Hand-over note after the visit to a contract manufacturer

They run hand-loaded test benches in eleven plants and mend all their machines themselves. They want a six-axis collaborative arm with a two-finger gripper and a wrist camera, to work beside their people without a fence. With two similar groups I expect 1,500 a year.

What it must do:
- Carry a 5 kg part, on top of gripper and camera.
- Reach 950 mm from the middle of its column, at bench height, with the fingers pointing straight down.
- Swing half a turn at the base in 2 s, stretched and loaded, and come back to a point within 0.1 mm.
- Grip ribs and lugs up to 14 mm thick, and keep hold through an emergency stop. The benches have no compressed air.
- Notice contact with a person and stop, to ISO 10218-1 and ISO/TS 15066. The arm must not sag when power goes.
- Run two shifts at up to 40 °C in dust and splashes: IP54.
- Have no cables along the outside of the arm.

Their own fitters must be able to change a failed joint on site, with hand tools, in half a shift.

What it must fit:
- The bench has T-slots 94 mm apart for M6 slot nuts, and a free field of 260 x 240 mm.
- Two people lift it into place, so 35 kg at most with everything on it.
- They own other tools with the ISO 9409-1-50-4-M6 pattern.
- Our existing controller feeds it through one M23 cable: 48 V DC behind a 12.5 A fuse, a 48 V safety line, 24 V at 3 A, and CAN.

They will pay about €25,000 without the controller, which leaves us €10,000 for parts and labour. We build servo machinery in medium series. No single tool may cost more than €40,000, and eight fitters must cope with the year's output.

## Design

## Full stretch sets the joints

The upper arm is 444 mm long. The forearm puts the wrist 470 mm ahead of the elbow and 110 mm above it, so √(470² + 110²) = 483 mm away. Stretched, the wrist is 927 mm from the shoulder. Axis 6 stands 80 mm across from axis 5. With the fingers down that offset points outward, so the gripper works at 927 + 80 = 1,007 mm. With the grip point at bench height the wrist stands 271 mm up and the shoulder 280 mm, and those 9 mm cost less than 0.1 mm of reach.

The worst static load has everything level. The grip point, 170 mm beyond the flange, is √(271² + 80²) = 283 mm from axis 5 and 1.21 m from the shoulder. The part alone asks 49 N × 1.21 m = 59 N m. The arm's own weight adds an estimated 112 N m.

| Axis | Static load, N m | Rated / peak, N m | Brake at the joint, N m |
|---|---|---|---|
| 1 | none from weight | 175 / 245 | 3 × 120 = 360 |
| 2 | 171 | 175 / 245 | 360 |
| 3 | 80 | 90 / 125 | 2 × 120 = 240 |
| 4, 5 | 17 | 21 / 29 | 0.5 × 100 = 50 |
| 6 | none if centred | 9 / 12 | 50 |

At 125°/s (2.18 rad/s) the 520 W motor gives 520 × 0.75 / 2.18 = 179 N m through a gear of 75% efficiency.

## Choices that settle the layout

| Question | Taken | Why the other loses |
|---|---|---|
| Where do the motors sit? | In each joint | Belts from below would pull 171 N m / 0.05 m = 3.4 kN on a 100 mm pulley, and a repair would strip the arm |
| Which gear? | Strain wave | A planetary gear with 1 arcminute of backlash moves the part 0.35 mm at 1.21 m; 0.1 mm is allowed |
| How is the elbow held? | From one side | A fork traps it. Here it comes off sideways after eight screws, but it twists the upper arm: 49 N × 146 mm = 7 N m from the part, and more from the links beyond |
| How are the links made? | Cast | An upper arm milled from solid starts as 570 × 132 × 67 mm, 13.6 kg, mostly chips |

The cost aim decides the last row. The tool limit rules out pressure dies for links this large, so they are gravity die castings with sand cores.

## One joint drive in three sizes

Six different drives would spread the cost over small batches. Gear size 32 serves axes 1 and 2, size 25 axis 3, and size 17 axes 4 to 6. Each is a complete unit: frameless motor, gear, crossed roller bearing, brake, torque sensor, two encoders and drive board.

The torque sensor holds the gear's fixed ring, so its gauge wires stand still. In size 32 four webs, 14 mm wide and 1 mm thick at 42.5 mm radius, carry the torque. At peak they see 245 N m / 42.5 mm / 56 mm² = 103 MPa of shear. Opposite webs form one bridge, giving each safety channel its own. The second encoder reads the output itself, behind the gear's elasticity.

Heat leaves gear and motor through a soft pad, squeezed from 0.75 to 0.65 mm, into a sleeve cast in the link.

The screwed joints grip by friction. With plain faces the estimates for an emergency stop are 378 N m against 386 for size 32, 230 against 256 for size 25, and 42 against 41 for size 17. The last is short, and the first has only 2% to spare. So each drive has two diamond-coated friction shims, 0.1 mm thick, where its screws grip least: one under the gear's cup and one under its fixed ring. At twice the plain friction, which is less than such shims are sold for, the 41 N m become 82. The faces at the links stay plain and then set the limit. Their circles are wider or their screws thicker: 386 × 108 / 92 = 453 N m for size 32, and likewise 284 for size 25 and 75 for size 17. The shims are still to be tested for grip and for grease tightness.

## Wires through turning joints

Every drive has a hollow shaft: 16 mm bore in the two larger sizes, 13.5 mm in the smallest. Loose flexible wires pass through it in a slack braid and a nylon liner, tied on both sides. The length between the ties takes the twist: on axis 1, 180° over 220 mm, or 818°/m; on axis 6, 270° over 175 mm, or 1,543°/m. Harnesses are therefore finished spares with plugs; the one of axis 6 is soldered to the sockets in the tool flange and comes with it. Power and CAN pass from board to board.

## Links that open where a fitter needs them

Each drive slides into its link from the output side, into an H7 bore and onto a ledge. Walls are about 4.5 mm. The screws of axis 1 lie at the foot of the shoulder, so a driver reaches them through eight plugged 11 mm holes in its roof, once drive 2 is out. A cover on the elbow does the same for axis 4.

Moulded covers stand on 1 mm feet round their screws. These limit the squeeze of the 1.5 mm foam gaskets.

## Holding 5 kg without air

A 24 V gear motor turns one pinion between two racks, so both jaws move alike. It gives 1.6 N m / 7.2 mm / 2 = 111 N per rack. After guide friction an estimated 75 N reaches each pad. With rubber at a friction of 0.6 the pads hold 2 × 75 × 0.6 = 90 N. The part weighs 49 N; at full stretch with axis 2 at full speed, weight and swing together reach at most 78 N, but an emergency stop pulls harder.

Each jaw travels 8 mm, so the gap opens to 16 mm. Four radial screws release the whole gripper from its adapter. A driver reaches them through holes in the light band, which rubber plugs close against splashes.

## Materials and processes

| Pieces | Material | Process |
|---|---|---|
| Base, shoulder, upper arm, elbow, forearm, wrist | aluminium A356 | gravity die cast with sand cores, machined, coated |
| Covers, caps, gripper shell, cuff | PC-ABS | injection moulded, drafted |
| Light windows, light band | PC | injection moulded |
| Buttons, shoulder plugs | TPE | injection moulded |
| Gaskets; finger pads | EPDM foam; NBR | die cut flat |
| Motor housings, shields, grease guards, flange, hub, adapter | aluminium 6061-T6 | turned, drilled |
| Bench plate, gripper body and head, fingers, guide plate, camera mount | aluminium 6061-T6 | milled |
| Sensor rings, shafts | 42CrMo4 | turned; rings slit |
| Jaws, pinion | 42CrMo4 | machined, hobbed |
| Slide frames | phosphor bronze | laser cut |
| Bottom cover, front plate, tie bridges | aluminium 5052 | laser cut |
| Cable liners | PA6 | turned |
| Circuit boards | FR4 | placed, reflowed |

Gears, motors, bearings, brakes, encoder rings, friction shims, seals, the light band's plugs, camera, sockets and scanner are bought.

## Building it and mending it

Drives are built and tested aside, so the eight fitters assemble finished units. Drive 1 goes into the base, then the shoulder goes on, then drive 2 and the upper arm. Elbow, forearm and wrist arrive with their drives inside. Harnesses are plugged and tied joint by joint. Flange, camera and button cap follow, then the covers, and last the gripper.

To change a drive, the fitter opens the covers, unplugs the harness, unscrews the link on the output, takes out the gap seal and the ring of screws behind it, and draws the unit out. Axis 1 is the heaviest job, because everything above it must be lifted off.

## Check against the brief

Four things still have to be worked out and aren't in the model below: the gripper's stronger motor with its brake, the gripper's boot and shell seal, the safety scanner, and caps for the camera's service sockets. The first two hold up the gripper's release, the other two the whole arm's.

| Target | Verdict |
|---|---|
| 5 kg on top of the tooling | Static torque to be tested: the shoulder needs an estimated 171 of its 175 N m, too thin a margin to count as met. The sum must be done again with the heavier gripper; if it passes 175 N m, axis 2 needs a stronger motor or the arm lighter links. In an emergency stop the smallest drives' screws hold an estimated 75 N m against 42, if the shims grip as reckoned; that is to be tested too |
| 950 mm, fingers down | Met: 1,007 mm |
| Half turn in 2 s | Missed with people near, when it takes about 8 s. That stays open: the buyer must be asked whether so slow a swing is of use to them. With people away, to be tested: 180 / 125 = 1.44 s, plus about 0.2 s to gain and lose speed at an estimated 16 kg m² |
| Within 0.1 mm | To be tested |
| Ribs to 14 mm | Met: 16 mm |
| Grip through an emergency stop | Missed at full stretch and speed: a stop that loads the shoulder with 378 N m pulls the part with about 127 N, and the pads hold 90 N. The 24 V stays on, but the gripper has no brake and lets go if that supply fails. If axis 1 swings too, its brake adds up to 360 / 16 × 1.21 × 5 = 136 N sideways, together √(127² + 136²) = 186 N. The gripper needs a stronger gear motor with a spring-applied brake: at least 186 / (2 × 0.6) = 155 N on each pad, and more for wet ribs, to be tested. ISO/TS 15066 allows a finger 140 N, so the jaws must close gently and press fully only once the gap fits the rib. Only 4 mm are free behind the present motor, so the gripper grows, and its added length and weight take from the shoulder's last 4 N m |
| Contact stop, both standards | Missed at full speed: at 2.18 × 1.21 = 2.6 m/s the part alone carries 5 × 2.6² / 2 = 17 J, where ISO/TS 15066 allows a chest about 1.6 J. So a safety scanner comes in the box and is fixed under the bench top. When it sees people near, fails or isn't there, the controller holds every point of arm, gripper and part to 0.5 m/s. The grip point alone won't do: on a folded arm the elbow can stand farther out and swing faster, at up to 2.18 × 0.444 = 0.97 m/s. Stretched, the arm then acts at its tip like 16 / 1.21² = 10.9 kg and carries 10.9 × 0.5² / 2 = 1.4 J. A half turn takes about 8 s at that speed, so the 2 s hold only while people are away. Whether the controller has two safe inputs free for the scanner is to be checked, and the limit is to be measured in other poses. The rest is to be tested. Two channels are provided; their software and safety proof are still to come |
| No sagging | Static load met: the brakes hold at least 2.1 times it. How far the arm drops before they shut has to be worked out from their closing time, and measured |
| Two shifts at 40 °C | To be tested, with the harnesses' twisting life |
| IP54 | To be tested on the arm up to its flange; missed at the gripper, whose jaws are open. A rubber boot must close them off without holding them back, and a seal the way to its board round the shell; then the gripper is tested too. The light band's four screw holes are plugged. The camera's two service sockets are drawn open and need caps |
| No outside cables | Met along the arm; short leads outside join the wrist to the camera and the flange to the gripper |
| Joint changed in half a shift | To be tested, axis 1 first |
| Slots, field of 260 × 240 mm | Met: screw rows 94 mm apart, plate 236 × 210 mm |
| 35 kg | Met by estimate: 31.3 kg, which leaves 3.7 kg for what the gripper still gains |
| Tool pattern | Met: four M6 on a 50 mm circle, 31.5 mm recess, 63 mm register, 6 mm pin |
| Controller supply | Met with a limit: 48 V × 12.5 A = 600 W, so the controller must share power among the axes. The 24 V line is wired for 2.2 of its 3 A, and the stronger gripper motor has to be chosen to fit the rest |
| €10,000, €40,000 a tool, eight fitters | Not costed, shims and scanner included, and the stronger gripper motor and the gripper's boot and seal come on top. Served by three drive sizes, cast links and drives built aside. Parts, tools and the fitters' hours for 1,500 arms must be reckoned before release |

design.py (build123d, millimetres) builds the pieces and their assembly, and ends with product, the parts list, where each made piece names the folder of its shop programs. Its other words: bodies: what moves as one, the first standing still; joins: how the copies of a body hold; joints: a tree, each at 0 in the pose drawn; stops: copies that meet at the end of a range; couples: gears, screws, belts and cables; order: each copy with the way it comes from, and how far; show: about six seconds of the product at work; stands: false if it is held, hung or bolted down; mounted: what a wall, door or bench holds; yearly: how many are made in a year; spec: the ratings, loads, sizes and flows of such a product; drives: what moves each axis; tools: tool points with their payload; unit: two parts of one bought reducer or screw; harnesses: wires and cables with their ends, holds and runs, cut to length; tolerances: datums, sizes and fits that matter, by piece. Part 1 of 4:

FILE: design.py
"""Six-axis collaborative arm, 5 kg and 950 mm, with wrist camera and two-finger gripper."""
import math
from functools import cache
from types import SimpleNamespace
from typing import NamedTuple

from build123d import *


class Ring(NamedTuple):
    """A circle of screws."""
    count: int
    circle: float
    m: float
    start: float = 0

    @property
    def spots(self):
        return [polar(self.circle / 2, self.start + 360 * k / self.count) for k in range(self.count)]


class Holes(NamedTuple):
    """Like holes in one face, whose z points out of the metal. kind: drill, tap or ream."""
    face: Plane
    spots: list
    d: float
    depth: float
    kind: str = "drill"
    counterbore: tuple = ()
    countersink: float = 0


class Track(NamedTuple):
    """An encoder head and its nonius ring: pole width, pole pairs of the master track, and the distance between the two tracks."""
    head: str
    pole: float
    pairs: int
    spacing: float = 3.6

    @property
    def r(self):
        return self.pairs * self.pole / math.pi - self.spacing / 2


def polar(r, degrees):
    return (r * math.cos(math.radians(degrees)), r * math.sin(math.radians(degrees)))


def corners(x, y):
    return [(x, y), (-x, y), (-x, -y), (x, -y)]


def above(z, frame=Plane.XY):
    return frame.offset(z)


def below(z, frame=Plane.XY):
    """The face at z that looks down; its y runs the other way."""
    return Plane(frame.offset(z).origin, frame.x_dir, -frame.z_dir)


def radial(r, degrees, z):
    """A face that looks away from the z axis."""
    return Plane((*polar(r, degrees), z), (0, 0, 1), (*polar(1, degrees), 0))


# ---- Axes. In each link's frame x points forward, y to the robot's left and z up at zero.
SHOULDER_HEIGHT = 265
UPPER_ARM = 444
ELBOW_OFFSET = 110
FOREARM = 470
WRIST_OFFSET = 80
FLANGE_REACH = 101
POSE = (8, -30, 60, 0, 60, 0)
RANGES = ((-180, 180), (-180, 180), (-225, 85), (-180, 180), (-180, 180), (-270, 270))
SPEEDS = (125, 125, 140, 200, 200, 200)
# At full speed the motors of 520, 335 and 100 W give 179, 103 and 21 N m through gears of 75% efficiency, and 1.4 times that for seconds.
TORQUES = ((175, 245), (175, 245), (90, 125), (21, 29), (21, 29), (9, 12))  # rated and peak, N m

# ---- Threads and fits
PITCH = {2.5: 0.45, 3: 0.5, 4: 0.7, 5: 0.8, 6: 1, 8: 0.5, 10: 1.5}  # M8 is the sockets' fine thread
CLEAR = {2.5: 2.9, 3: 3.4, 4: 4.5, 5: 5.5, 6: 6.6, 8: 9, 10: 11}
HEAD = {2.5: 4.5, 3: 5.5, 4: 7, 5: 8.5, 6: 10, 10: 16}
SINK = {3: 6.8, 4: 9}
COUNTERBORE = {2.5: 5.3, 6: 11}
KEY = {2.5: 2, 3: 2.5, 4: 3, 5: 4, 6: 5, 10: 8}
PLAY = 0.03  # a spigot is this much under its bore
FIT = 0.01  # interference of a ball bearing's seat
PRESS = 0.02  # and of a hub's
BOND = 0.06  # a bonded seat's play
LEAD = 0.5  # lead-in chamfers
EDGE_BREAK = 0.4  # on the cut edges that a hand meets
WALL = 4.5  # castings
STOCK = 1.5  # on machined faces of castings
PRINT = 25  # length of core prints
SKIN = 2.5  # moulded covers
GASKET, GASKET_GAP = 1.5, 1  # closed-cell EPDM foam, free and squeezed
STOP_WALL = 1.1  # the foot round each cover screw, which stands on the casting and sets the squeeze
RIM, RIM_SCREW = 10, 6.2  # a cover seat's width, and its screws from the edge
LUG = 3  # plastic under a cover screw
BOARD = 1.6

# ---- Joint drives, in three sizes. z runs from the output face back to the board
NOSE = -5  # end of the link that holds the drive
SEAM = -6  # face of the link that the drive turns
PILOT_DEPTH = 3
SPIGOT = 1.5
PAD, PAD_GAP = 0.75, 0.65  # the gap pad that takes a drive's heat into its link's sleeve, free and squeezed
ENCODER_GAP, ENCODER_BAND = 1.5, 6  # from the magnet rings to the board, whose heads are 1 high; the width of a ring's two tracks
RING_STEP, RING_SEATS = 1, (3.5, 4)  # each shaft's end is this much thinner, and the hubs of the output and the motor ring are this long
RING_LIP = 0.5  # the output ring stops with this lip on its shaft's end
SEAL_LEAD, SEAL_TRACK = 2, 4  # length of the cone that leads the tube seal's lip on; the hard track reaches this far to each side of the seal
GUARD_PLAY, GUARD_WALL = 0.2, 0.6  # the grease guard stands this clear of the torque sensor's tube
CORD, GLAND = 1.5, (1.2, 2)  # its O-ring, and the radial and axial room for it
LINER_FLARE = (0.3, 2)  # depth and length of the flare in a cable liner's mouths
WAVES, WAVE_WIDTH, WAVE_ROOM, WAVE_PRESS = 4, 3, 1.5, 0.5  # a wave washer's strip and working height, and how far it is drawn into its seats
SNAP_RING, SNAP_GROOVE = (1.75, 1.2), (0.4, 1.25)  # radial and axial sizes
LIP_GRIP, SEAL_GRIP = 0.25, 0.15  # a seal's interference a side, at its lip and in its bore
DISC_HUB, HUB_TEETH = 4, 12  # from the motor's back to the splined hub on which the brake disc floats
SENSOR_WEBS, SLIT = range(45, 360, 90), 1
SHIM = 0.1  # diamond-coated friction shims under the gear's cup and under its fixed ring
DOWEL, DOWEL_LENGTH = 3, 8
BRIDGE_THICK, TONGUE = 1.5, 5
MOTOR_LEADS, SENSOR_LEADS = 90, 270  # where they pass, in degrees


def drive_size(**given):
    u = SimpleNamespace(**given)
    u.sensor_front = u.bearing_w + 1
    u.ledge = u.sensor_front + u.flange
    u.mount_thread = u.screws["mount"] - u.grip
    u.ledge_back = u.ledge + u.mount_thread + u.mount.m + 1
    u.spline_front = u.ledge + u.flexure + u.sensor_back
    u.gland_front = u.spline_front - SPIGOT - GLAND[1]
    u.spline_back = u.spline_front + u.spline_w
    u.motor_front = u.spline_back + u.flange - 1
    u.sleeve_end = u.motor_front + u.flange
    u.seal_front = u.spline_back + 0.5
    u.front_bearing = u.seal_front + u.seal[2] + 0.5 + WAVE_ROOM
    u.stack_front = u.front_bearing + u.ball[2] + 3
    u.stack_back = u.stack_front + u.stack
    u.rear_wall = u.stack_back + u.end_turns + 1
    u.rear_bearing = u.rear_wall + 2.5
    u.motor_back = u.rear_bearing + u.ball[2]
    u.standoff = u.brake_h + 8
    u.board = u.motor_back + u.standoff
    u.board_top = u.board + BOARD
    u.ring_face = u.board - ENCODER_GAP
    u.output_ring = u.ring_face - RING_SEATS[0]
    u.shaft_back = u.output_ring - 0.5
    u.motor_ring = u.shaft_back - RING_SEATS[1]
    u.cam_back = u.spline_back - 2.5
    u.shaft_front = u.cam_back - u.cam_seat
    u.cam_front = u.shaft_front - 1 - u.tube_seal[2]
    u.sensor_bore = u.cup_d + 3
    u.guard_d = u.sensor_bore - 2 * GUARD_PLAY
    u.gland_d = u.guard_d + 2 * GLAND[0]
    u.o_ring = round(u.gland_d - 2 * CORD)
    u.boss_d = u.bearing_d - 8
    u.recess_d = u.output.circle + HEAD[u.output.m] + 1
    u.throat_d = u.spline_d + 2 * PAD_GAP
    u.journal_d = u.ball[0] + FIT
    u.tube_d = u.tube_seal[0]
    u.liner_d = u.bore - 0.1
    u.flat = u.ball[0] / 2 - 0.6
    u.keepers = Ring(2, u.mount.circle, u.mount.m, 90)
    u.wire_way = polar(u.gear.circle / 2, SENSOR_LEADS)
    return u


BIG = dict(kind="large", flange=5, hub=11, grip=17, pilot_d=40, bore=16, liner_wall=1, ball=(25, 37, 7), seal=(25, 33, 4), tube_seal=(20, 26, 4), rotor_bore=30, wave_thick=0.5,
           end_turns=6, brake_h=14, board_d=84, lead_r=30.5, lead_d=5, tracks=(Track("iC-MU150", 1.5, 32), Track("iC-MU", 1.28, 64)),
           shaft=Ring(3, 30, 3), posts=Ring(4, 65, 3, 45))
LARGE = drive_size(size=32, ratio=120, bearing_d=116, bearing_w=18, race_d=88, cup_d=81, spline_d=100, spline_w=14, flexure=8, web=14, sensor_back=7, stator_d=76, rotor_d=48, stack=30, can_d=83,
                   mount=Ring(12, 108, 4, 15), output=Ring(8, 72, 6, 22.5), gear=Ring(12, 92, 4, 15), cup=Ring(12, 44, 6, 15), cam_seat=12, tie_r=25.5,
                   brake_kind="large", brake_d=64, disc_d=50, brake=Ring(3, 57, 3),
                   screws=dict(mount=25, keeper=16, output=20, gear=30, cup=12, brake=16), **BIG)
MEDIUM = drive_size(size=25, ratio=120, bearing_d=100, bearing_w=16, race_d=76, cup_d=64, spline_d=85, spline_w=10, flexure=7, web=9, sensor_back=6, stator_d=68, rotor_d=42, stack=24, can_d=73,
                    mount=Ring(16, 93, 3, 11.25), output=Ring(8, 62, 5, 22.5), gear=Ring(16, 79, 3, 11.25), cup=Ring(12, 38, 5, 15), cam_seat=11,
                    brake_kind="medium", brake_d=56, disc_d=42, brake=Ring(3, 49, 3),
                    screws=dict(mount=25, keeper=16, output=20, gear=25, cup=12, brake=16), **BIG)
SMALL = drive_size(size=17, ratio=100, bearing_d=80, bearing_w=13, race_d=57, cup_d=43, spline_d=66, spline_w=8, flexure=5, web=3, sensor_back=5, stator_d=50, rotor_d=31, stack=14, can_d=55,
                   mount=Ring(8, 74, 3, 22.5), output=Ring(8, 46, 3, 22.5), gear=Ring(6, 60, 2.5), cup=Ring(9, 22.5, 3, 20),
                   brake_kind="small", brake_d=43, disc_d=31, brake=Ring(3, 37, 2.5),
                   screws=dict(mount=20, keeper=12, output=16, gear=20, cup=10, brake=12),
                   kind="small", flange=4, hub=10, grip=13, pilot_d=34, bore=13.5, liner_wall=0.8, ball=(20, 32, 7), seal=(20, 26, 4), tube_seal=(16, 22, 3), rotor_bore=24, cam_seat=9, wave_thick=0.4,
                   end_turns=5, brake_h=12, board_d=66, lead_r=21.5, lead_d=4, tracks=(Track("iC-MU", 1.28, 32), Track("iC-MU200", 2, 32, 4)),
                   shaft=Ring(3, 25, 3), posts=Ring(4, 50, 2.5, 45))
DRIVES = (LARGE, LARGE, MEDIUM, SMALL, SMALL, SMALL)
HELD_BY = (0, 1, 3, 4, 5, 5)  # the link that holds each drive
TURNS = (1, 2, 2, 3, 4, 6)  # the link on its output
OUTPUT_1, OUTPUT_2, OUTPUT_4, OUTPUT_5, OUTPUT_6 = 180, -75, 102, 56, 57
SEATS = (Plane((0, 0, OUTPUT_1), (1, 0, 0), (0, 0, -1)), Plane((0, OUTPUT_2, 0), (0, 0, 1), (0, 1, 0)), Plane((0, OUTPUT_2, 0), (0, 0, -1), (0, 1, 0)),
         Plane((OUTPUT_4, 0, 0), (0, -1, 0), (1, 0, 0)), Plane((0, OUTPUT_5, 0), (0, 0, -1), (0, -1, 0)), Plane((OUTPUT_6, 0, WRIST_OFFSET), (0, 0, 1), (-1, 0, 0)))
HUBS = (Plane((0, 0, OUTPUT_1 - SHOULDER_HEIGHT), (0, 1, 0), (0, 0, -1)), Plane((0, OUTPUT_2, 0), (0, 0, 1), (0, 1, 0)), Plane((0, OUTPUT_2, UPPER_ARM), (0, 0, -1), (0, 1, 0)),
        Plane((OUTPUT_4, 0, ELBOW_OFFSET), (0, 0, -1), (1, 0, 0)), Plane((FOREARM, OUTPUT_5, 0), (-1, 0, 0), (0, -1, 0)), Plane((OUTPUT_6 - FLANGE_REACH, 0, 0), (0, 1, 0), (-1, 0, 0)))
MOUNT_REACH, MOUNT_HEIGHT, MOUNT_FOOT, MOUNT_BOSS = 7, 5, 2, 9  # cable tie mount: screw to saddle, saddle's top, foot, tapped boss

# ---- Bench plate and base
PLATE, PLATE_CORNER = (236, 210, 15), 4
FOOT, FOOT_HEIGHT = 165, 19
FOOT_BOLTS = corners(66, 66)
FOOT_PINS, FOOT_PIN_DEPTH = [(74, 45), (74, -45)], 9  # one in a hole, one in a slot
COLUMN_R, COLUMN_TOP_R, COLUMN_TOP, NECK_R = 73.5, 71, 162, 61.5
SUMP_D, SUMP_DEPTH, SUMP_SEAL_D, BOTTOM_THICK = 160, 4, 143, 1.5  # recesses for the bottom cover and its gasket
BOTTOM_SCREWS = Ring(4, 151, 3, 45)
FRONT = Plane((FOOT / 2 - 2.5, 0, 25), (0, 1, 0), (1, 0, 0))  # seat of the small plate on the foot's front
FRONT_PLATE, FRONT_SCREWS = (31, 37, 3), corners(11, 13.5)
INLET = Plane((-FOOT / 2 + 2.5, 0, 40), (0, 1, 0), (-1, 0, 0))  # face for the M23 socket
INLET_SCREWS = corners(10.5, 10.5)
EARTH = Plane((*polar(60, 150), 14), (1, 0, 0), (0, 0, -1))

# ---- Shoulder, upper arm, elbow
SHOULDER_R, SHOULDER_END_R, SHOULDER_END = 65, 61, 98
ACCESS_D, PLUG_D, PLUG_DEPTH = 11, 13, 3  # a driver reaches the screws of axis 1 through plugged holes in the shoulder's roof
CAP_HEIGHT = 20
ARM_FACE, ARM_COVER_HEIGHT = -142, 21
BEAM_CENTRE, BEAM_DEPTH = -146, (38, 34)
ELBOW_R, ELBOW_MID_R, ELBOW_END_R, ELBOW_END = 59, 60.2, 56, 85
ARM_R = (SHOULDER_R + 1.2, ELBOW_R + 1.2)  # hubs at the cover's face
ARM_COVER = Plane((0, ARM_FACE, 0), (0, 0, 1), (0, -1, 0))
ARM_SCREWS = [(x, side * (ARM_R[0] + (ARM_R[1] - ARM_R[0]) * x / UPPER_ARM - 1 - RIM_SCREW)) for x in (52, 222, 392) for side in (1, -1)]
ARM_SCREWS += [(1 + RIM_SCREW - ARM_R[0], 0), (UPPER_ARM + ARM_R[1] - 1 - RIM_SCREW, 0)]
ARM_COVER_HOLE, SIDE_COVER_HOLE = 4, 3.8  # these leave the long covers room to shrink and grow
ARM_TIES = (85, 222, 359)
TUBE_R = 51
NECK_ROWS = [((104, 161), (104, 59)), ((60, 157), (92, 58)), ((12, 131), (81, 53)), ((-26, 88), (70, 42)), ((-46, 40), (59, 24)), ((-52, -4), (48, -4))]  # back and throat of the elbow's neck
ELBOW_TOP = Plane((9, 0, 103), (1, 0, 1), (-1, 0, 1))  # seat of the top cover, through which a driver reaches the screws of axis 4
ELBOW_TOP_EDGE = 1.2  # the cover's blunt edge
ELBOW_WINDOW = (48, 31)
ELBOW_TOP_SCREWS = corners(38, 25)

# ---- Forearm
SIDE_R, SIDE_FACE, SIDE_INNER, SIDE_START, SIDE_ROOT = 50.5, 92, 66, 200, 150
SIDE_COVER = Plane((0, SIDE_FACE, 0), (1, 0, 0), (0, 1, 0))
SIDE_ROWS = [(0, 0, 0), (7, 1.5, 8), (13, 6, 26), (17, 16, 56)]  # side cover: height, inset, inset at its tail
SIDE_SCREWS = [(x, side * (SIDE_R - RIM_SCREW)) for x in (285, 406) for side in (1, -1)] + [(SIDE_START + RIM_SCREW, 0), (FOREARM + SIDE_R - RIM_SCREW, 0)]
GATE_RIB, GATE_SPOT = (8, 1.5, 0.5), (268, 20)  # the side cover is filled through this rib, which ends in free air over the forearm's cable window
SIDE_TIES = (312, 375)  # well back from axis 5, so that it twists a long stretch of the harness
SLANT = 20
SLANT_SEAT = Plane((263, 0, 0), (*polar(1, 90 - SLANT), 0), (*polar(1, -SLANT), 0))
SLANT_END, SLANT_THICK = 54, 3
SCOOP_START, SCOOP_ROUND = 4, 0.8  # the wrist's scoop begins this far ahead of the slanted seat, and its edge is cast round
SLANT_STEP = SCOOP_START * math.cos(math.radians(SLANT))
SLANT_RIB, SLANT_RIB_HEIGHT = 13, 6  # a rib this far from the edge keeps the cover flat on its gasket
SLANT_SCREWS = [(-34, 32), (-34, -32), (38, 44), (38, -44), (47, 0)]

# ---- Wrist
BEND_R, BEND_END = 50, -64
ROLL_R, ROLL_END = 52, -94
WINDOWS, WINDOW_ARC, WINDOW_HEIGHT = range(0, 360, 90), 64, 9
BUTTONS, BUTTON_D = [(0, 17), (0, -17)], 16
SWITCH_HEIGHT, KEY_PLAY, KEY_SQUEEZE = 2.5, 0.6, 0.3  # with its shoulder squeezed under the cap, a button's plunger still stands this clear of its switch
KEY_ROOF = 1.5  # the top of a button, which the finger bends
PANEL_D, PANEL_LEVEL, PANEL_SCREWS = 78, 6, Ring(3, 56, 2.9)  # interface board
COLLAR_D, COLLAR_BORE, COLLAR_THICK = 106, 88, 10
COLLAR_SCREWS = Ring(6, 97, 3, 30)
CAMERA_TURN, CAMERA_TILT = 5, 32  # it looks outward, away from the fingers; axis 5 aims it at the work
CAMERA_RING = Plane(above(NOSE + COLLAR_THICK, SEATS[5]).origin, (0, *polar(1, 90 - CAMERA_TURN)), (-1, 0, 0))
POST_BACK, POST_FRONT, POST_WIDTH, POST_FOOT, POST_TIP = 66, 87, 38, -25, 52
POST_POCKET, POCKET_DEPTH, POCKET_MIDDLE = (34, 28, 4.5), 8, -2
POST_SCREWS = [(-COLLAR_THICK / 2, 8), (-COLLAR_THICK / 2, -8)]
CAMERA = (56, 50, 28)
CAMERA_BACK = Plane((70.5, 0, 47.5), (-math.sin(math.radians(CAMERA_TILT)), 0, math.cos(math.radians(CAMERA_TILT))), (math.cos(math.radians(CAMERA_TILT)), 0, math.sin(math.radians(CAMERA_TILT))))
CAMERA_SCREWS = [(-10, 11), (-10, -11)]
CAMERA_GROMMET = Plane(CAMERA_RING.from_local_coords((ROLL_R, 0, 56)), (1, 0, 0), CAMERA_RING.x_dir)

# ---- Tool flange, ISO 9409-1-50-4-M6. From here on z runs from the flange face to the finger tips.
TOOL = Plane((0, 0, 0), (0, 1, 0), (1, 0, 0))
ISO_SCREWS, ISO_PIN, ISO_RECESS, ISO_REGISTER, ISO_DEPTH = Ring(4, 50, 6, 45), (0, 25), 31.5, 63, 6
FLANGE_D, FLANGE_BACK, FLANGE_RIM, FLANGE_SPIGOT, FLANGE_FLOOR = 94, -32, 5, 60, -14
FLANGE_SCREWS = Ring(12, 85, 3, 15)
FLANGE_TIE = Plane((0, 3, FLANGE_FLOOR), (0, -1, 0), (0, 0, -1))
TOOL_SOCKETS = [radial(33, a, -19.5) for a in (-55, -125)]

# ---- Gripper
ADAPTER_D, ADAPTER_THICK, ADAPTER_END, ADAPTER_FLOOR = 76, 6, 15.5, 3.5
DECK_BORE, DECK_FLOOR, DECK_END = 58, 29, 34
DECK_MOUTH = (61, 9.8)  # diameter and end of the room for the adapter's screw heads
DECK_WINDOWS = (30, 14)
DECK_SCREWS, DECK_SCREW_LEVEL = (68, 112, 248, 292), 12  # these four radial screws hold the whole gripper on its adapter
BODY_SCREWS = corners(21, 11)
SHELL_SCREWS = [(0, 33.5), (0, -33.5)]
CONTROL_D, CONTROL_POSTS, CONTROL_POST = 56, [(0, 23), (0, -23)], 6  # gripper board
CUFF_R, BAND_TOP, BAND_END, CUFF_END = 47, 6, 20, 38.5
LAP, LAP_R, LAP_PLAY = 1.5, 45.2, 0.1  # the light band's spigots in cuff and cuff ring
CUFF_SEAM, CUFF_STEP = 26, 0.8  # a step runs round the cuff below the light band
HOOD, HOOD_MIDDLE, HOOD_END, HOOD_WALL = (18, 24, 4), 34, 60, 2  # the cuff runs on as a hood over the shell's narrow side
CUFF_RIB = 7  # two ribs of the cuff cross the light band and clock it
BODY, BODY_END, GUIDE_THICK = (62, 40, 6), 113, 4
SHELL_TOP, SHELL_FOOT, SHELL_END, SHELL_WALL = (78, 56, 20), (67, 45, 8.5), 108, 2
NARROW_END = 96  # the shell's narrow sides end here
JAW_ROOM, JAW_FLOOR, SLIDE_THICK = (58, 28), 103, 1  # the jaws run in grease between two bronze slide frames
RACK_TOP, RACK_FOOT = JAW_FLOOR + SLIDE_THICK, BODY_END - SLIDE_THICK
GUIDE_SCREWS, GUIDE_SINK = corners(22, 16.5), 1.2
MOTOR_D, MOTOR_FACE, MOTOR_LENGTH, MOTOR_SCREWS, MOTOR_GRIP = 26, 96, 58, Ring(2, 22, 2.5, 90), 4
MODULE, PINION_TEETH, BACKLASH, RACK_GAPS = 0.8, 18, 0.06, range(-4, 2)
PITCH_R = MODULE * PINION_TEETH / 2
JAW_IN, JAW_OUT, JAW_WIDTH, JAW_END, RACK_END = 9, 19, 17, 130, -10.2
STROKE, OPENING = 8, 1  # a jaw's travel, and how far it stands open
FINGER_WIDTH, FINGER_END = 26, 183
FINGER_PAD, PAD_THICK, GRIP_POINT = (24, 24, 2), 1, 170
FINGER = [(JAW_OUT, 118), (28, 118), (28, 152, 20), (17, FINGER_END, 2), (PAD_THICK, FINGER_END), (PAD_THICK, 156, 2), (JAW_IN, 144, 6), (JAW_IN, JAW_END), (JAW_OUT, JAW_END, 1.7)]
FINGER_SCREWS = [(124, 4.5), (124, -4.5)]


def frames(q):
    """The seven links' frames at the axis angles q."""
    steps = (Pos(0, 0, SHOULDER_HEIGHT) * Rot(0, 0, q[0]), Rot(0, q[1], 0), Pos(0, 0, UPPER_ARM) * Rot(0, q[2], 0),
             Pos(0, 0, ELBOW_OFFSET) * Rot(q[3], 0, 0), Pos(FOREARM, 0, 0) * Rot(0, q[4], 0), Pos(FLANGE_REACH, 0, WRIST_OFFSET) * Rot(q[5], 0, 0))
    links = [Pos(0, 0, PLATE[2]) * Rot(0, 0, -90)]
    for step in steps:
        links.append(links[-1] * step)
    return links


LINK = frames(POSE)


# ======== Sketches and features that many pieces share

def outline(points, plane=Plane.XY):
    """A closed sketch; a point's third number rounds that corner."""
    with BuildSketch(plane) as sketch:
        with BuildLine():
            Polyline([p[:2] for p in points], close=True)
        make_face()
        for x, y, radius in (p for p in points if len(p) == 3):
            fillet(sketch.vertices().sort_by_distance((x, y, 0))[0], radius)
    return sketch.sketch


def turned(points, frame=Plane.XY):
    """The solid that a half section of (radius, z) sweeps about the frame's axis."""
    with BuildPart() as part:
        revolve(outline(points, Plane.XZ), Axis.Z)
    return part.solid().moved(frame.location)


def broken(points):
    """A half section with the corners chamfered that carry a third number."""
    out = []
    for before, p, after in zip(points[-1:] + points[:-1], points, points[1:] + points[:1]):
        for q in (before, after) if len(p) == 3 else ():
            share = p[2] / math.dist(p[:2], q[:2])
            out.append((p[0] + (q[0] - p[0]) * share, p[1] + (q[1] - p[1]) * share))
        out += [p] * (len(p) == 2)
    return out


def band(inner_d, outer_d, z0, z1):
    return [(inner_d / 2, z0), (outer_d / 2, z0), (outer_d / 2, z1), (inner_d / 2, z1)]


def pilot_drill(holes):
    """Diameter and full depth of the drill that goes first."""
    if holes.kind == "tap":
        return holes.d - PITCH[holes.d], holes.depth + 2 * PITCH[holes.d]
    return (holes.d - 0.2, holes.depth + 1) if holes.kind == "ream" else (holes.d, holes.depth)


def drill(*sets):
    """Cuts sets of holes into the part being built."""
    for holes in sets:
        d, depth = pilot_drill(holes)
        r = holes.d / 2
        mouth = [(r, 0)]
        if holes.counterbore:
            wide, deep = holes.counterbore
            mouth = [(wide / 2, 0), (wide / 2, -deep), (r, -deep)]
        if holes.countersink:
            mouth = [(holes.countersink / 2, 0), (mouth[0][0], mouth[0][0] - holes.countersink / 2), *mouth[1:]]
        under = [(d / 2, -holes.depth), (d / 2, -depth)] if holes.kind != "drill" else []
        tool = turned([(0, 0), *mouth, (r, -holes.depth), *under, (0, -depth - d / 2 * math.tan(math.radians(20)))])
        add([tool.moved(holes.face.location * Pos(*spot) * Rot(0, 0, 17)) for spot in holes.spots], mode=Mode.SUBTRACT)


def seam(shape, first, second):
    """A shape's edges in which the skins of two bodies meet."""
    return [e for e in shape.edges() if all(body.shell().distance_to(e @ 0.4) < 0.001 for body in (first, second))]


def blended(first, second, radius):
    """Two bodies as one, with a fillet where they meet."""
    both = first.fuse(second).solid()
    return both.fillet(radius, seam(both, first, second))


def beyond(face, size=140, depth=60):
    """What a cutter takes off in front of a face."""
    return Solid.make_box(size, size, depth, Plane(face.from_local_coords((-size / 2, -size / 2, 0)), face.x_dir, face.z_dir))


def rounded_at(body, face, radius):
    """A core that ends at a face, with its edge there rounded."""
    body = body.cut(beyond(face, 1200, 100)).solid()
    return body.fillet(radius, [e for e in body.edges() if all(abs(face.to_local_coords(e @ t).Z) < 0.001 for t in (0, 0.4, 1))])


def racetrack(x0, r0, x1, r1, plane=Plane.XY):
    """Two circles on the x axis and their tangents."""
    lean = math.degrees(math.acos((r0 - r1) / (x1 - x0)))
    (a, b), (c, d) = polar(r0, lean), polar(r1, lean)
    with BuildSketch(plane) as sketch:
        with BuildLine():
            ThreePointArc((x0 + a, b), (x0 - r0, 0), (x0 + a, -b))
            Line((x0 + a, -b), (x1 + c, -d))
            ThreePointArc((x1 + c, -d), (x1 + r1, 0), (x1 + c, d))
            Line((x1 + c, d), (x0 + a, b))
        make_face()
    return sketch.sketch


def lofted(sketches, ruled=True):
    return Solid.make_loft([s.face().outer_wire() for s in sketches], ruled)


def rounded_box(size, plane):
    with BuildSketch(plane) as sketch:
        RectangleRounded(*size)
    return sketch.sketch


# ======== Links: gravity die castings with sand cores

def seat_section(u):
    """The bore, ledge and sleeve that take a drive."""
    return [(0, NOSE - 5), (u.bearing_d / 2 + 16, NOSE - 5), (u.bearing_d / 2 + 16, NOSE), *broken([(u.bearing_d, NOSE), (u.bearing_d / 2, NOSE, LEAD), (u.bearing_d / 2, u.ledge)])[1:],
            (u.throat_d / 2 + LEAD, u.ledge), (u.throat_d / 2, u.ledge + LEAD), (u.throat_d / 2, u.sleeve_end + 1), (0, u.sleeve_end + 1)]


def seat_holes(axis):
    u, face = DRIVES[axis], below(DRIVES[axis].ledge, SEATS[axis])
    return [Holes(face, u.mount.spots, u.mount.m, u.mount_thread + 2 * PITCH[u.mount.m], "tap"), Holes(face, [(u.mount.circle / 2, 0)], DOWEL, 5, "ream")]


def seat_core(u, room_r, back=None):
    """The core's half section from its print to just behind the ledge."""
    r, throat, back = u.bearing_d / 2 - STOCK, u.throat_d / 2 - STOCK, back or u.ledge_back
    return [(0, NOSE - PRINT), (r - 1, NOSE - PRINT), (r, NOSE - 2 * STOCK), (r, u.ledge - STOCK, 2), (throat, u.ledge - STOCK), (throat, back), (room_r, back, 3)]


def sleeve(axis):
    """Behind the ledge the casting runs on round gear and motor flange, so that their heat passes by the torque sensor"""
    u = DRIVES[axis]
    inner, outer = u.throat_d / 2 - STOCK, u.throat_d / 2 + WALL
    return turned([(inner, u.ledge_back - 2), (outer + 3, u.ledge_back - 2), (outer + 3, u.ledge_back), (outer, u.ledge_back, 2.5), (outer - 0.5, u.sleeve_end, 1.5), (inner, u.sleeve_end)], SEATS[axis])


def rim_core(r, end):
    """The core's half section at a round cover seat."""
    return [(r - WALL, end - 15, 4), (r - RIM, end - 10), (r - RIM, end + 2 * STOCK), (r - RIM - 1, end + PRINT), (0, end + PRINT)]


def cap_screws(r):
    return Ring(4, 2 * (r - RIM_SCREW), 3, 45)


def cover_holes(face, spots):
    return Holes(face, spots, 3, 7, "tap")


def hub_holes(axis, frame=None):
    u, face = DRIVES[axis], frame or HUBS[axis]
    holes = [Holes(face, u.output.spots, CLEAR[u.output.m], u.hub + 2), Holes(face, [(u.output.circle / 2, 0)], DOWEL, 5, "ream")]
    return holes + ([Holes(face, [(u.tie_r, MOUNT_REACH)], CLEAR[3], u.hub + 2.5, countersink=SINK[3])] if axis == 0 else [])


def cut_seat(axis):
    add(turned(seat_section(DRIVES[axis]), SEATS[axis]), mode=Mode.SUBTRACT)
    drill(*seat_holes(axis))


def cut_hub(axis, r):
    """The boss that sits on a drive's output and carries the gap seal, with its pilot bore and the seat of its screws."""
    u = DRIVES[axis]
    add(turned(broken([(0, 5), (r + 3, 5), (r + 3, SEAM), (u.boss_d / 2, SEAM), (u.boss_d / 2, 0, LEAD), (u.pilot_d / 2, 0, LEAD), (u.pilot_d / 2, -u.hub - 3), (0, -u.hub - 3)]), HUBS[axis]), mode=Mode.SUBTRACT)
    add(turned(band(0, u.recess_d, -u.hub - 3, -u.hub), HUBS[axis]) if axis else access_holes(), mode=Mode.SUBTRACT)
    drill(*hub_holes(axis))


NOSES = [below(NOSE, seat) for seat in SEATS]  # the two faces of each joint's gap
SEAMS = [above(SEAM, hub) for hub in HUBS]


def rims(link, seat):
    """The outer edges of a link's machined faces in one plane."""
    return [face.outer_wire() for face in link.faces().filter_by(GeomType.PLANE).filter_by(seat) if abs(seat.to_local_coords(face.center()).Z) < 0.001]


def break_round_rims(link, *seats):
    for seat in seats:
        for rim in rims(link, seat):
            r = rim.edge().radius
            add(turned([(r - EDGE_BREAK - 1, 1), (r + 1, 1), (r + 1, -EDGE_BREAK - 1)], seat.shift_origin(rim.edge().arc_center)), mode=Mode.SUBTRACT)


BASE_HOLES = [Holes(above(FOOT_HEIGHT + 2), FOOT_BOLTS, CLEAR[10], FOOT_HEIGHT + 3, counterbore=(22, 2)), Holes(below(0), FOOT_PINS[:1], 6, FOOT_PIN_DEPTH, "ream"),
              cover_holes(below(SUMP_DEPTH), BOTTOM_SCREWS.spots), Holes(EARTH, [(0, 0)], 4, 9, "tap"), Holes(above(2, INLET), [(0, 0)], 20, 18, counterbore=(38, 2)), Holes(INLET, INLET_SCREWS, 3, 6.5, "tap"),
              Holes(FRONT, FRONT_SCREWS, 3, 6, "tap")]


@cache
def base_skin():
    with BuildPart() as part:
        with BuildSketch(above(-STOCK)):
            RectangleRounded(FOOT, FOOT, 8)
        extrude(amount=FOOT_HEIGHT + 2 * STOCK, taper=2)
        fillet(part.edges().group_by(Axis.Z)[-1], 2)
        top = OUTPUT_1 - NOSE + STOCK
        add(turned([(0, 5), (COLUMN_R, 5), (COLUMN_TOP_R, COLUMN_TOP, 16), (NECK_R + 0.8, COLUMN_TOP + 11, 10), (NECK_R, top), (0, top)]))
        fillet([e for e in part.edges().filter_by(GeomType.CIRCLE) if abs(e.radius - COLUMN_R) < 1], 4)
        for x, width, height in ((70, 34, 45), (-70, 48, 63)):  # bosses for the front plate and the socket
            block = lofted([rounded_box((24, width, 3), Plane((x, 0, 6))), rounded_box((22, width - 3, 3), Plane((x, 0, height)))])
            add(block.fillet(2, block.edges().group_by(Axis.Z)[-1]))
    return part.solid()


@cache
def base_core():
    room = COLUMN_TOP_R - WALL
    with BuildPart() as part:
        add(turned([*seat_core(LARGE, room), (room, OUTPUT_1 + 2 * STOCK), (room - 1, OUTPUT_1 + PRINT), (0, OUTPUT_1 + PRINT)], SEATS[0]))
        add(sleeve(0), mode=Mode.SUBTRACT)
        with BuildSketch(EARTH):
            Circle(9)
        extrude(amount=-15, mode=Mode.SUBTRACT)
    return part.solid()


def foot_slot():
    with BuildSketch(below(0)) as sketch:
        with Locations(FOOT_PINS[1]):
            SlotOverall(8, 6 + PLAY, rotation=90)
    return sketch.sketch


def front_seat():
    """The flat under the front plate runs out at the top of its boss."""
    width, height, _ = FRONT_PLATE
    return rounded_box((width + 3, height + 12, 5.5), FRONT.shift_origin(FRONT.from_local_coords((0, 5, 0))))


def make_base():
    with BuildPart() as part:
        add(base_skin())
        add([base_core(), beyond(below(0), 200)], mode=Mode.SUBTRACT)
        Cylinder(SUMP_D / 2, 2 * SUMP_DEPTH, mode=Mode.SUBTRACT)
        Cylinder(SUMP_SEAL_D / 2, 2 * (SUMP_DEPTH + GASKET_GAP), mode=Mode.SUBTRACT)
        extrude(foot_slot(), -FOOT_PIN_DEPTH, mode=Mode.SUBTRACT)
        extrude(front_seat(), 3, mode=Mode.SUBTRACT)
        cut_seat(0)
        chamfer(rims(part, below(0))[0].edges(), EDGE_BREAK)
        break_round_rims(part, NOSES[0])
        drill(*BASE_HOLES)
    return part.part


SHOULDER_CAP = above(SHOULDER_END - OUTPUT_2, SEATS[1])


@cache
def shoulder_skin():
    end = SHOULDER_END - OUTPUT_2 + STOCK
    barrel = turned([(0, NOSE - STOCK), (SHOULDER_R, NOSE - STOCK), (SHOULDER_END_R, end), (0, end)], SEATS[1])
    neck = turned([(0, STOCK), (NECK_R, STOCK), (NECK_R - 1, OUTPUT_1 - SHOULDER_HEIGHT), (0, OUTPUT_1 - SHOULDER_HEIGHT)], HUBS[0])
    return blended(barrel, neck, 12)


@cache
def shoulder_core():
    with BuildPart() as part:
        add(turned([(0, -LARGE.hub - STOCK), (NECK_R - WALL, -LARGE.hub - STOCK, 4), (NECK_R - WALL - 1, -80), (0, -80)], HUBS[0]))
        add(turned(band(0, 2 * SHOULDER_R - 4, NOSE, LARGE.ledge_back - 1), SEATS[1]), mode=Mode.SUBTRACT)
        add(turned(band(0, LARGE.throat_d + 2 * WALL, NOSE, LARGE.sleeve_end), SEATS[1]).cut(beyond(below(0), LARGE.recess_d, 70)), mode=Mode.SUBTRACT)  # the sleeve is open over the screws of axis 1
        add(turned(seat_core(LARGE, SHOULDER_R - 1 - WALL, LARGE.sleeve_end) + rim_core(SHOULDER_END_R, SHOULDER_END - OUTPUT_2), SEATS[1]))
    return part.solid()


def barrel_r(y):
    return SHOULDER_END_R + (SHOULDER_R - SHOULDER_END_R) * (SHOULDER_END + STOCK - y) / (SHOULDER_END - OUTPUT_2 - NOSE + 2 * STOCK)


def plug_seat(x, y):
    """The height of a plug's seat in the shoulder's roof."""
    return math.sqrt(barrel_r(y) ** 2 - (abs(x) + PLUG_D / 2) ** 2) - PLUG_DEPTH


def access_holes():
    """Each runs from its plug's seat down to a spot face on the hub."""
    floor = OUTPUT_1 - SHOULDER_HEIGHT + LARGE.hub
    return [turned([(0, floor), (ACCESS_D / 2, floor), (ACCESS_D / 2, plug_seat(*spot)), (PLUG_D / 2, plug_seat(*spot)), (PLUG_D / 2, SHOULDER_R), (0, SHOULDER_R)]).moved(Pos(*spot)) for spot in LARGE.output.spots]


PLUGS = dict(zip(("Shoulder plug outer", "Shoulder plug inner"), (x for x, _ in LARGE.output.spots)))
PLUG_LEAD = 0.8


def plug_body(x, wall=0):
    """A plug stands on z = 0 and ends flush with the roof, which falls along x."""
    r = PLUG_D / 2 + SEAL_GRIP - wall
    side = [(0, -1), (r, -1)] if wall else [(0, 0), (r - 0.6, 0), (r + 0.1, PLUG_LEAD)]
    roof = turned(band(0, 2 * (barrel_r(0) - wall), -PLUG_D, PLUG_D), Plane((-x, 0, -plug_seat(x, 0)), (0, 0, -1), (0, 1, 0)))
    return (turned([*side, (r - 0.05, 14), (0, 14)]) & roof).solid()


def make_shoulder_plug(x):
    with BuildPart() as part:
        add(plug_body(x))
        add(plug_body(x, 1.8), mode=Mode.SUBTRACT)
    return part.part


def make_shoulder():
    with BuildPart() as part:
        add(shoulder_skin())
        add([shoulder_core(), beyond(SHOULDER_CAP)], mode=Mode.SUBTRACT)
        cut_hub(0, NECK_R)
        cut_seat(1)
        break_round_rims(part, SHOULDER_CAP, SEAMS[0], NOSES[1])
        drill(cover_holes(SHOULDER_CAP, cap_screws(SHOULDER_END_R).spots))
    return part.part


def beam(wall):
    """The upper arm's beam, a full oval of which the inner half is kept."""
    sections = []
    for z, r, depth in zip((0, UPPER_ARM), ARM_R, BEAM_DEPTH):
        full = lambda v: math.copysign(abs(round(v, 9)) ** 0.62, v)
        turns = [polar(1, quarter + a) for quarter in (-90, 0, 90, 180) for a in (0, 14, 45, 76)]
        sections.append(Wire(Edge.make_spline([((r - 1 - wall) * full(c), BEAM_CENTRE + (depth - wall) * full(s), z) for c, s in turns], periodic=True)))
    return Solid.make_loft(sections)


ARM_HOLES = [cover_holes(ARM_COVER, ARM_SCREWS + [(x, MOUNT_REACH) for x in ARM_TIES])]


@cache
def upper_arm_skin():
    body = beam(0)
    for hub, r in ((HUBS[1], SHOULDER_R), (HUBS[2], ELBOW_R)):
        body = blended(turned([(0, STOCK), (r, STOCK), (r + 2.7, -150), (0, -150)], hub), body, 24)
    return body.cut(beyond(above(STOCK, ARM_COVER), 1200, 100)).solid()


@cache
def upper_arm_core():
    with BuildPart() as part:
        add(rounded_at(beam(WALL), above(-WALL, ARM_COVER), 2.5))
        for hub, r in ((HUBS[1], SHOULDER_R), (HUBS[2], ELBOW_R)):
            end = ARM_FACE - OUTPUT_2
            add(turned([(0, -LARGE.hub - STOCK), (r - WALL, -LARGE.hub - STOCK, 5), (r - WALL, end - 2 * STOCK), (r - WALL - 1, end - PRINT), (0, end - PRINT)], hub))
        with BuildSketch(above(STOCK, ARM_COVER)):
            with Locations(ARM_SCREWS):
                Circle(4.5)
        extrude(amount=-60, mode=Mode.SUBTRACT)
    return part.solid()


def make_upper_arm():
    with BuildPart() as part:
        add(upper_arm_skin())
        add(upper_arm_core(), mode=Mode.SUBTRACT)
        add(beyond(ARM_COVER, 1200), mode=Mode.SUBTRACT)
        cut_hub(1, SHOULDER_R)
        cut_hub(2, ELBOW_R)
        chamfer(rims(part, ARM_COVER)[0].edges(), EDGE_BREAK)
        break_round_rims(part, SEAMS[1])
        drill(*ARM_HOLES)
    return part.part


ELBOW_CAP = above(ELBOW_END - OUTPUT_2, SEATS[2])
ELBOW_HOLES = [cover_holes(ELBOW_CAP, cap_screws(ELBOW_END_R).spots), Holes(ELBOW_TOP, ELBOW_TOP_SCREWS, 3, 8.5, "tap")]


@cache
def elbow_neck(wall):
    """The swept neck from axis 4 down into the elbow's barrel."""
    sections = []
    for back, throat in NECK_ROWS:
        a, b = Vector(back[0], 0, back[1]), Vector(throat[0], 0, throat[1])
        across = (b - a).normalized() * ((b - a).length / 2 - wall)
        points = [(a + b) / 2 + across * c + Vector(0, TUBE_R - wall, 0) * s for c, s in Ring(16, 2, 0).spots]
        sections.append(Wire(Edge.make_spline(points, periodic=True, parameters=list(range(17)))))
    return Solid.make_loft(sections)


@cache
def elbow_skin():
    end = ELBOW_END - OUTPUT_2 + STOCK
    barrel = turned([(0, NOSE - STOCK), (ELBOW_R, NOSE - STOCK), (ELBOW_MID_R, 1 - OUTPUT_2, 50), (ELBOW_END_R, end), (0, end)], SEATS[2])
    return blended(barrel, elbow_neck(0), 18).cut(beyond(above(STOCK, ELBOW_TOP), 200)).solid()


@cache
def elbow_core():
    end = ELBOW_END - OUTPUT_2
    barrel = turned([(0, NOSE), (ELBOW_R - WALL - 1, NOSE), (ELBOW_END_R - WALL - 1, end), (0, end)], SEATS[2])
    with BuildPart() as part:
        for room, side in ((elbow_neck(WALL), Keep.TOP), (blended(barrel, elbow_neck(WALL), 18), Keep.BOTTOM)):  # the neck's root is solid on the drive's side
            add(rounded_at(room, above(-SMALL.hub - STOCK, HUBS[3]), 3).split(Plane.XZ, side))
        add([beyond(above(-7, ELBOW_TOP), 200), beyond(above(-16, ELBOW_CAP))], mode=Mode.SUBTRACT)
        add(turned(band(0, 2 * ELBOW_R - 4, NOSE, MEDIUM.ledge_back - 1), SEATS[2]), mode=Mode.SUBTRACT)
        add(turned(seat_core(MEDIUM, ELBOW_R - WALL + 1) + [(ELBOW_MID_R - WALL, -OUTPUT_2)] + rim_core(ELBOW_END_R, ELBOW_END - OUTPUT_2), SEATS[2]))
        add(sleeve(2), mode=Mode.SUBTRACT)
        with BuildSketch(above(-9, ELBOW_TOP)):
            Ellipse(*ELBOW_WINDOW)
        extrude(amount=9 + PRINT)
        add(turned(band(0, SMALL.output.circle + 6.6, -80, -SMALL.hub - 5), HUBS[3]))  # the driver's way to the screws of axis 4
    return part.solid()


def make_elbow():
    with BuildPart() as part:
        add(elbow_skin())
        add(elbow_core(), mode=Mode.SUBTRACT)
        add([beyond(ELBOW_CAP), beyond(ELBOW_TOP, 200)], mode=Mode.SUBTRACT)
        cut_seat(2)
        cut_hub(3, TUBE_R)
        chamfer(rims(part, SEAMS[3])[0].edges(), EDGE_BREAK)
        break_round_rims(part, ELBOW_CAP, NOSES[2])
        drill(*ELBOW_HOLES)
    return part.part


def side_arm(wall, face):
    """The flat arm that grows out of the forearm's tube."""
    r = SIDE_R - wall
    start = SIDE_ROOT + (SIDE_START - SIDE_ROOT) * face / SIDE_FACE
    return lofted([racetrack(x + SIDE_R + wall / 4, r, FOREARM, r, above(y - SIDE_FACE, SIDE_COVER)) for x, y in ((SIDE_ROOT, 0), (start, face))])


@cache
def wrist_sweep():
    """The scoop in the forearm in which the wrist swings; it rounds the side arm's inner face."""
    sections = []
    for z, crown in ((-56, 12), (-44, 4.5), (-24, 1), (0, 0), (24, 1), (44, 4.5), (56, 12)):
        x = lambda y: SLANT_SEAT.origin.X + SCOOP_START + y * math.tan(math.radians(SLANT))
        y = SIDE_INNER + crown
        sections.append(outline([(x(-80), -80), (640, -80), (640, y), (x(y), y, 20)], above(z)))
    return lofted(sections, ruled=False)


def slant_outline(inset, plane, corner=5):
    """The slanted cover's edge: the tube's half ellipse, run on to the side arm."""
    r, end = TUBE_R + 0.5 - inset, SLANT_END - 0.5 - inset
    with BuildSketch(plane) as sketch:
        Ellipse(r / math.cos(math.radians(SLANT)), r)
        split(bisect_by=Plane.YZ, keep=Keep.BOTTOM)
        add(outline([(0, -r), (end, 1.2 - r, corner), (end, r - 1.2, corner), (0, r)]))
    return sketch.sketch


FOREARM_HOLES = [cover_holes(SIDE_COVER, SIDE_SCREWS + [(x, MOUNT_REACH) for x in SIDE_TIES]), Holes(SLANT_SEAT, SLANT_SCREWS, 3, 10.5, "tap")]


@cache
def forearm_skin():
    tube = turned([(0, NOSE - STOCK), (TUBE_R, NOSE - STOCK), (TUBE_R + 3, 500), (0, 500)], SEATS[3])
    body = blended(tube, side_arm(0, SIDE_FACE + STOCK), 15)
    with BuildPart() as part:
        add(body)
        add(wrist_sweep(), mode=Mode.SUBTRACT)
        fillet(seam(part, body, wrist_sweep()), SCOOP_ROUND)
        add(turned(band(0, 2 * BEND_R - 1, -28, STOCK), HUBS[4]))
    return part.solid()


@cache
def forearm_core():
    room = TUBE_R + 0.5 - WALL
    with BuildPart() as part:
        add(turned([*seat_core(SMALL, room), (room, 220), (0, 220)], SEATS[3]))
        add(sleeve(3), mode=Mode.SUBTRACT)
        add(rounded_at(side_arm(WALL, SIDE_FACE), above(-WALL, SIDE_COVER), 2.5))
        add(wrist_sweep().moved(Pos(-10, 5)), mode=Mode.SUBTRACT)
        with BuildSketch(SIDE_COVER):
            with Locations(SIDE_SCREWS):
                Circle(4.5)
        extrude(amount=-24, mode=Mode.SUBTRACT)
        extrude(rounded_box((50, 60, 14), Plane((255, SIDE_FACE - 8, 0), (1, 0, 0), (0, 1, 0))), 8 + PRINT)
        end = OUTPUT_5 - SIDE_FACE - PRINT
        add(turned([(0, -SMALL.hub - STOCK), (32, -SMALL.hub - STOCK, 3), (32, end), (0, end)], HUBS[4]))
        extrude(slant_outline(RIM, above(-9, SLANT_SEAT)), 9 + PRINT, SLANT_SEAT.z_dir)
    return part.solid()


def side_rim_break():
    rim = lambda inset, z: racetrack(SIDE_START + SIDE_R, SIDE_R - inset, FOREARM, SIDE_R - inset, above(z, SIDE_COVER))
    return lofted([rim(-2, -EDGE_BREAK - 1), rim(-2, 1)]).cut(lofted([rim(-1, -EDGE_BREAK - 1), rim(EDGE_BREAK + 1, 1)]))


def slant_rim(forearm):
    """The slanted seat's edge, from its step round the tube and back."""
    return [edge for edge in rims(forearm, SLANT_SEAT)[0].edges() if SLANT_SEAT.to_local_coords(edge.center()).X < SLANT_END - 1]


def make_forearm():
    with BuildPart() as part:
        add(forearm_skin())
        add(forearm_core(), mode=Mode.SUBTRACT)
        add([beyond(SIDE_COVER, 1200), beyond(SLANT_SEAT.shift_origin(SLANT_SEAT.from_local_coords((SLANT_END - 70, 0, 0))), depth=20)], mode=Mode.SUBTRACT)
        cut_seat(3)
        cut_hub(4, BEND_R)
        step = part.edges().sort_by_distance(SLANT_SEAT.from_local_coords((SLANT_END, 0, SLANT_STEP)))[0]
        chamfer([*slant_rim(part), step], EDGE_BREAK)
        add(side_rim_break(), mode=Mode.SUBTRACT)
        break_round_rims(part, NOSES[3], SEAMS[4])
        drill(*FOREARM_HOLES)
    return part.part


WRIST_CAP = above(OUTPUT_5 - BEND_END, SEATS[4])
BUTTON_CAP = above(OUTPUT_6 - ROLL_END, SEATS[5])
BUTTON_CAP_SCREWS = cap_screws(ROLL_R)
WRIST_HOLES = [cover_holes(WRIST_CAP, cap_screws(BEND_R).spots), cover_holes(BUTTON_CAP, BUTTON_CAP_SCREWS.spots), cover_holes(below(0, CAMERA_RING), COLLAR_SCREWS.spots),
               Holes(above(0.5, CAMERA_GROMMET), [(0, 0)], 6, 7)]


@cache
def wrist_skin():
    end = OUTPUT_5 - BEND_END + STOCK
    bend = turned([(0, NOSE - STOCK), (BEND_R, NOSE - STOCK), (BEND_R + 1.1, OUTPUT_5, 40), (BEND_R, end), (0, end)], SEATS[4])
    return blended(turned(band(0, 2 * ROLL_R, NOSE - STOCK, OUTPUT_6 - ROLL_END + STOCK), SEATS[5]), bend, 5)


@cache
def wrist_core():
    with BuildPart() as part:
        add(turned(seat_core(SMALL, BEND_R + 0.5 - WALL) + rim_core(BEND_R, OUTPUT_5 - BEND_END), SEATS[4]))
        add(turned(seat_core(SMALL, ROLL_R - WALL) + rim_core(ROLL_R, OUTPUT_6 - ROLL_END), SEATS[5]))
        add([sleeve(4), sleeve(5)], mode=Mode.SUBTRACT)
    return part.solid()


def make_wrist():
    with BuildPart() as part:
        add(wrist_skin())
        add(wrist_core(), mode=Mode.SUBTRACT)
        add([beyond(WRIST_CAP), beyond(BUTTON_CAP), turned(band(COLLAR_BORE - 0.1, COLLAR_D + 2, -2 * COLLAR_THICK, 0), CAMERA_RING)], mode=Mode.SUBTRACT)
        cut_seat(4)
        cut_seat(5)
        break_round_rims(part, WRIST_CAP, BUTTON_CAP, below(0, CAMERA_RING), NOSES[4], NOSES[5])
        drill(*WRIST_HOLES)
    return part.part


PLATE_HOLES = [Holes(Plane.XY, FOOT_BOLTS, 10, PLATE[2] + 3, "tap"), Holes(Plane.XY, FOOT_PINS, 6, 8, "ream"),
               Holes(Plane.XY, [*corners(50, 94), (104, 0), (-104, 0)], CLEAR[6], PLATE[2] + 1, counterbore=(COUNTERBORE[6], 7), countersink=COUNTERBORE[6] + 2 * EDGE_BREAK)]

def make_bench_plate():
    with BuildPart() as part:
        with BuildSketch():
            RectangleRounded(*PLATE[:2], PLATE_CORNER)
        extrude(amount=-PLATE[2])
        chamfer(part.edges().filter_by(Plane.XY), LEAD)
        drill(*PLATE_HOLES)
    return part.part


# ======== Covers and their gaskets: z rises from the rim

def scallops(spots, ways, r, z0, z1):
    """Drafted screw pockets that open toward the cover's edge."""
    grow = (z1 - z0) * math.tan(math.radians(1.5))
    pocket = lofted([racetrack(0, r, 14, r, above(z0)), racetrack(0, r + grow, 14, r + grow, above(z1))])
    return [pocket.moved(Pos(*spot) * Rot(0, 0, way)) for spot, way in zip(spots, ways)]


def outward(spots):
    """The ways out for a long cover's screws, which stand in pairs along its sides and then one at each end."""
    return (90, -90) * (len(spots) // 2 - 1) + (180, 0)


def screw_feet(spots, hole_d=CLEAR[3]):
    """Adds the feet and screw holes of the cover being built."""
    foot = turned([(0, -GASKET_GAP), (hole_d / 2 + STOP_WALL - 0.05, -GASKET_GAP), (hole_d / 2 + STOP_WALL, 0), (0, 0)])
    add([foot.moved(Pos(*spot)) for spot in spots])
    drill(Holes(above(LUG), spots, hole_d, LUG + GASKET_GAP + 1))


def cover_room(room, spots, ways):
    return room.cut(*scallops(spots, ways, 5.2, -1, 30))


def shell_cover(outer, room, spots, ways, hole_d=CLEAR[3]):
    """Adds a cover of even wall with its screw pockets."""
    add(outer)
    add(scallops(spots, ways, 3.2, LUG, 30), mode=Mode.SUBTRACT)
    add(cover_room(room, spots, ways), mode=Mode.SUBTRACT)
    screw_feet(spots, hole_d)


def cap_body(r, wall=0):
    top, foot = CAP_HEIGHT - wall, -wall / 5
    return turned([(0, foot), (r - wall - foot / 25, foot), (r - wall - 0.5, top - 7.5 + wall * 0.6, 9 - wall), (r - 6 - wall * 0.5, top, 4 - wall), (0, top)], Plane.XY.rotated((0, 0, 22)))


def make_cap(r):
    """The round end covers of shoulder, elbow and wrist."""
    with BuildPart() as part:
        shell_cover(cap_body(r), cap_body(r, SKIN), cap_screws(r).spots, range(45, 360, 90))
    return part.part


def window_gap(play=0.0):
    """A notch in the button cap's rim, about the x axis."""
    half = ROLL_R * math.sin(math.radians(WINDOW_ARC / 2)) - play
    with BuildPart() as part:
        extrude(outline([(-half - 0.3, -1), (half + 0.3, -1), (half - 1, WINDOW_HEIGHT - play, 2), (1 - half, WINDOW_HEIGHT - play, 2)], Plane.YZ.offset(40)), 20, (1, 0, 0))
    return part.solid()


def button_cap_openings():
    holes = [turned([(0, 12), (BUTTON_D / 2 + 0.1, 12), (BUTTON_D / 2 + 0.4, 24), (0, 24)]).moved(Pos(*spot)) for spot in BUTTONS]
    return [window_gap().moved(Rot(0, 0, a)) for a in WINDOWS] + holes


def panel_bosses():
    foot, top = PANEL_LEVEL + BOARD, CAP_HEIGHT - SKIN
    boss = turned([(1.2, foot), (3, foot), (3.2, top + 1), (0, top + 1), (0, top - 1), (1.1, top - 1)])
    return [boss.moved(Pos(*spot)) for spot in PANEL_SCREWS.spots]


def make_button_cap():
    with BuildPart() as part:
        shell_cover(cap_body(ROLL_R), cap_body(ROLL_R, SKIN), BUTTON_CAP_SCREWS.spots, range(45, 360, 90))
        add(button_cap_openings(), mode=Mode.SUBTRACT)
        add(panel_bosses())
    return part.part


def make_light_window():
    with BuildPart() as part:
        revolve(outline([(ROLL_R - SKIN, 0), (ROLL_R, 0), (ROLL_R - 0.4, 10), (ROLL_R - SKIN + 0.2, 10)], Plane.XZ.rotated((0, 0, 180))), Axis.Z)
        add(window_gap(0.05), mode=Mode.INTERSECT)
    return part.part


def make_button():
    """A rubber key that stands on the interface board, over its switch."""
    r, under, top = BUTTON_D / 2, CAP_HEIGHT - SKIN + KEY_SQUEEZE - PANEL_LEVEL - BOARD, CAP_HEIGHT + 1 - PANEL_LEVEL - BOARD
    tip, roof = SWITCH_HEIGHT + KEY_PLAY + KEY_SQUEEZE, top - KEY_ROOF
    with BuildPart() as part:
        revolve(outline([(r, 0), (r + 1.8, 0), (r + 1.5, under), (r, under), (r - 0.1, top, 1), (0, top), (0, tip), (1.5, tip), (1.8, roof), (r - 2, roof), (r - 1.8, under - 1.8), (r - 0.3, under - 1.8)], Plane.XZ), Axis.Z)
    return part.part


def arm_outline(inset, z=0):
    return racetrack(0, ARM_R[0] - 0.5 - inset, UPPER_ARM, ARM_R[1] - 0.5 - inset, above(z))


def arm_cover_body(wall=0):
    top = ARM_COVER_HEIGHT - wall
    body = lofted([arm_outline(wall, -wall / 5), arm_outline(wall + 0.8, top - 7 + wall * 0.6), arm_outline(7 + wall * 0.5, top)])
    return body.fillet(5 - wall, [e for e in body.edges() if e.bounding_box().size.Z < 0.01 and e.center().Z > 1])


def make_upper_arm_cover():
    with BuildPart() as part:
        shell_cover(arm_cover_body(), arm_cover_body(SKIN), ARM_SCREWS, outward(ARM_SCREWS), ARM_COVER_HOLE)
    return part.part


def side_outline(inset, z=0, tail=0):
    return racetrack(SIDE_START + SIDE_R + max(tail - inset, 0), SIDE_R - inset, FOREARM, SIDE_R - inset, above(z))


def side_cover_room():
    return lofted([side_outline(inset + SKIN * across, z - SKIN * down, tail + SKIN * across) for (z, inset, tail), (across, down) in zip(SIDE_ROWS, ((1.05, 0.2), (0.95, 0.5), (0.6, 0.85), (0.2, 1)))], ruled=False)


def make_side_cover():
    outer = lofted([side_outline(inset, z, tail) for z, inset, tail in SIDE_ROWS], ruled=False)
    with BuildPart() as part:
        shell_cover(outer, side_cover_room(), SIDE_SCREWS, outward(SIDE_SCREWS), SIDE_COVER_HOLE)
        extrude(rounded_box(GATE_RIB, Plane((*GATE_SPOT, -GASKET_GAP))), GASKET_GAP + SIDE_ROWS[-1][0] - SKIN / 2, taper=-0.6)
    return part.part


def make_slanted_cover():
    with BuildPart() as part:
        loft([slant_outline(SLANT_RIB + 0.15, above(-SLANT_RIB_HEIGHT), 2), slant_outline(SLANT_RIB, Plane.XY, 2)], ruled=True)
        loft([slant_outline(SLANT_RIB + 1.65, above(-SLANT_RIB_HEIGHT), 1), slant_outline(SLANT_RIB + 1.8, Plane.XY, 1)], ruled=True, mode=Mode.SUBTRACT)
        loft([slant_outline(0, Plane.XY), slant_outline(0.05, above(SLANT_THICK - 1.2)), slant_outline(1.2, above(SLANT_THICK))], ruled=True)
        screw_feet(SLANT_SCREWS)
    return part.part


def neck_back(wall, z):
    """The back of the elbow's neck above z, in its cover's frame."""
    return elbow_neck(wall).moved(above(GASKET_GAP, ELBOW_TOP).location.inverse()).cut(beyond(below(z), 500, 250)).solid()


def elbow_top_rim():
    return -neck_back(0, ELBOW_TOP_EDGE).faces().sort_by(Axis.Z)[0].moved(Pos(0, 0, -ELBOW_TOP_EDGE))
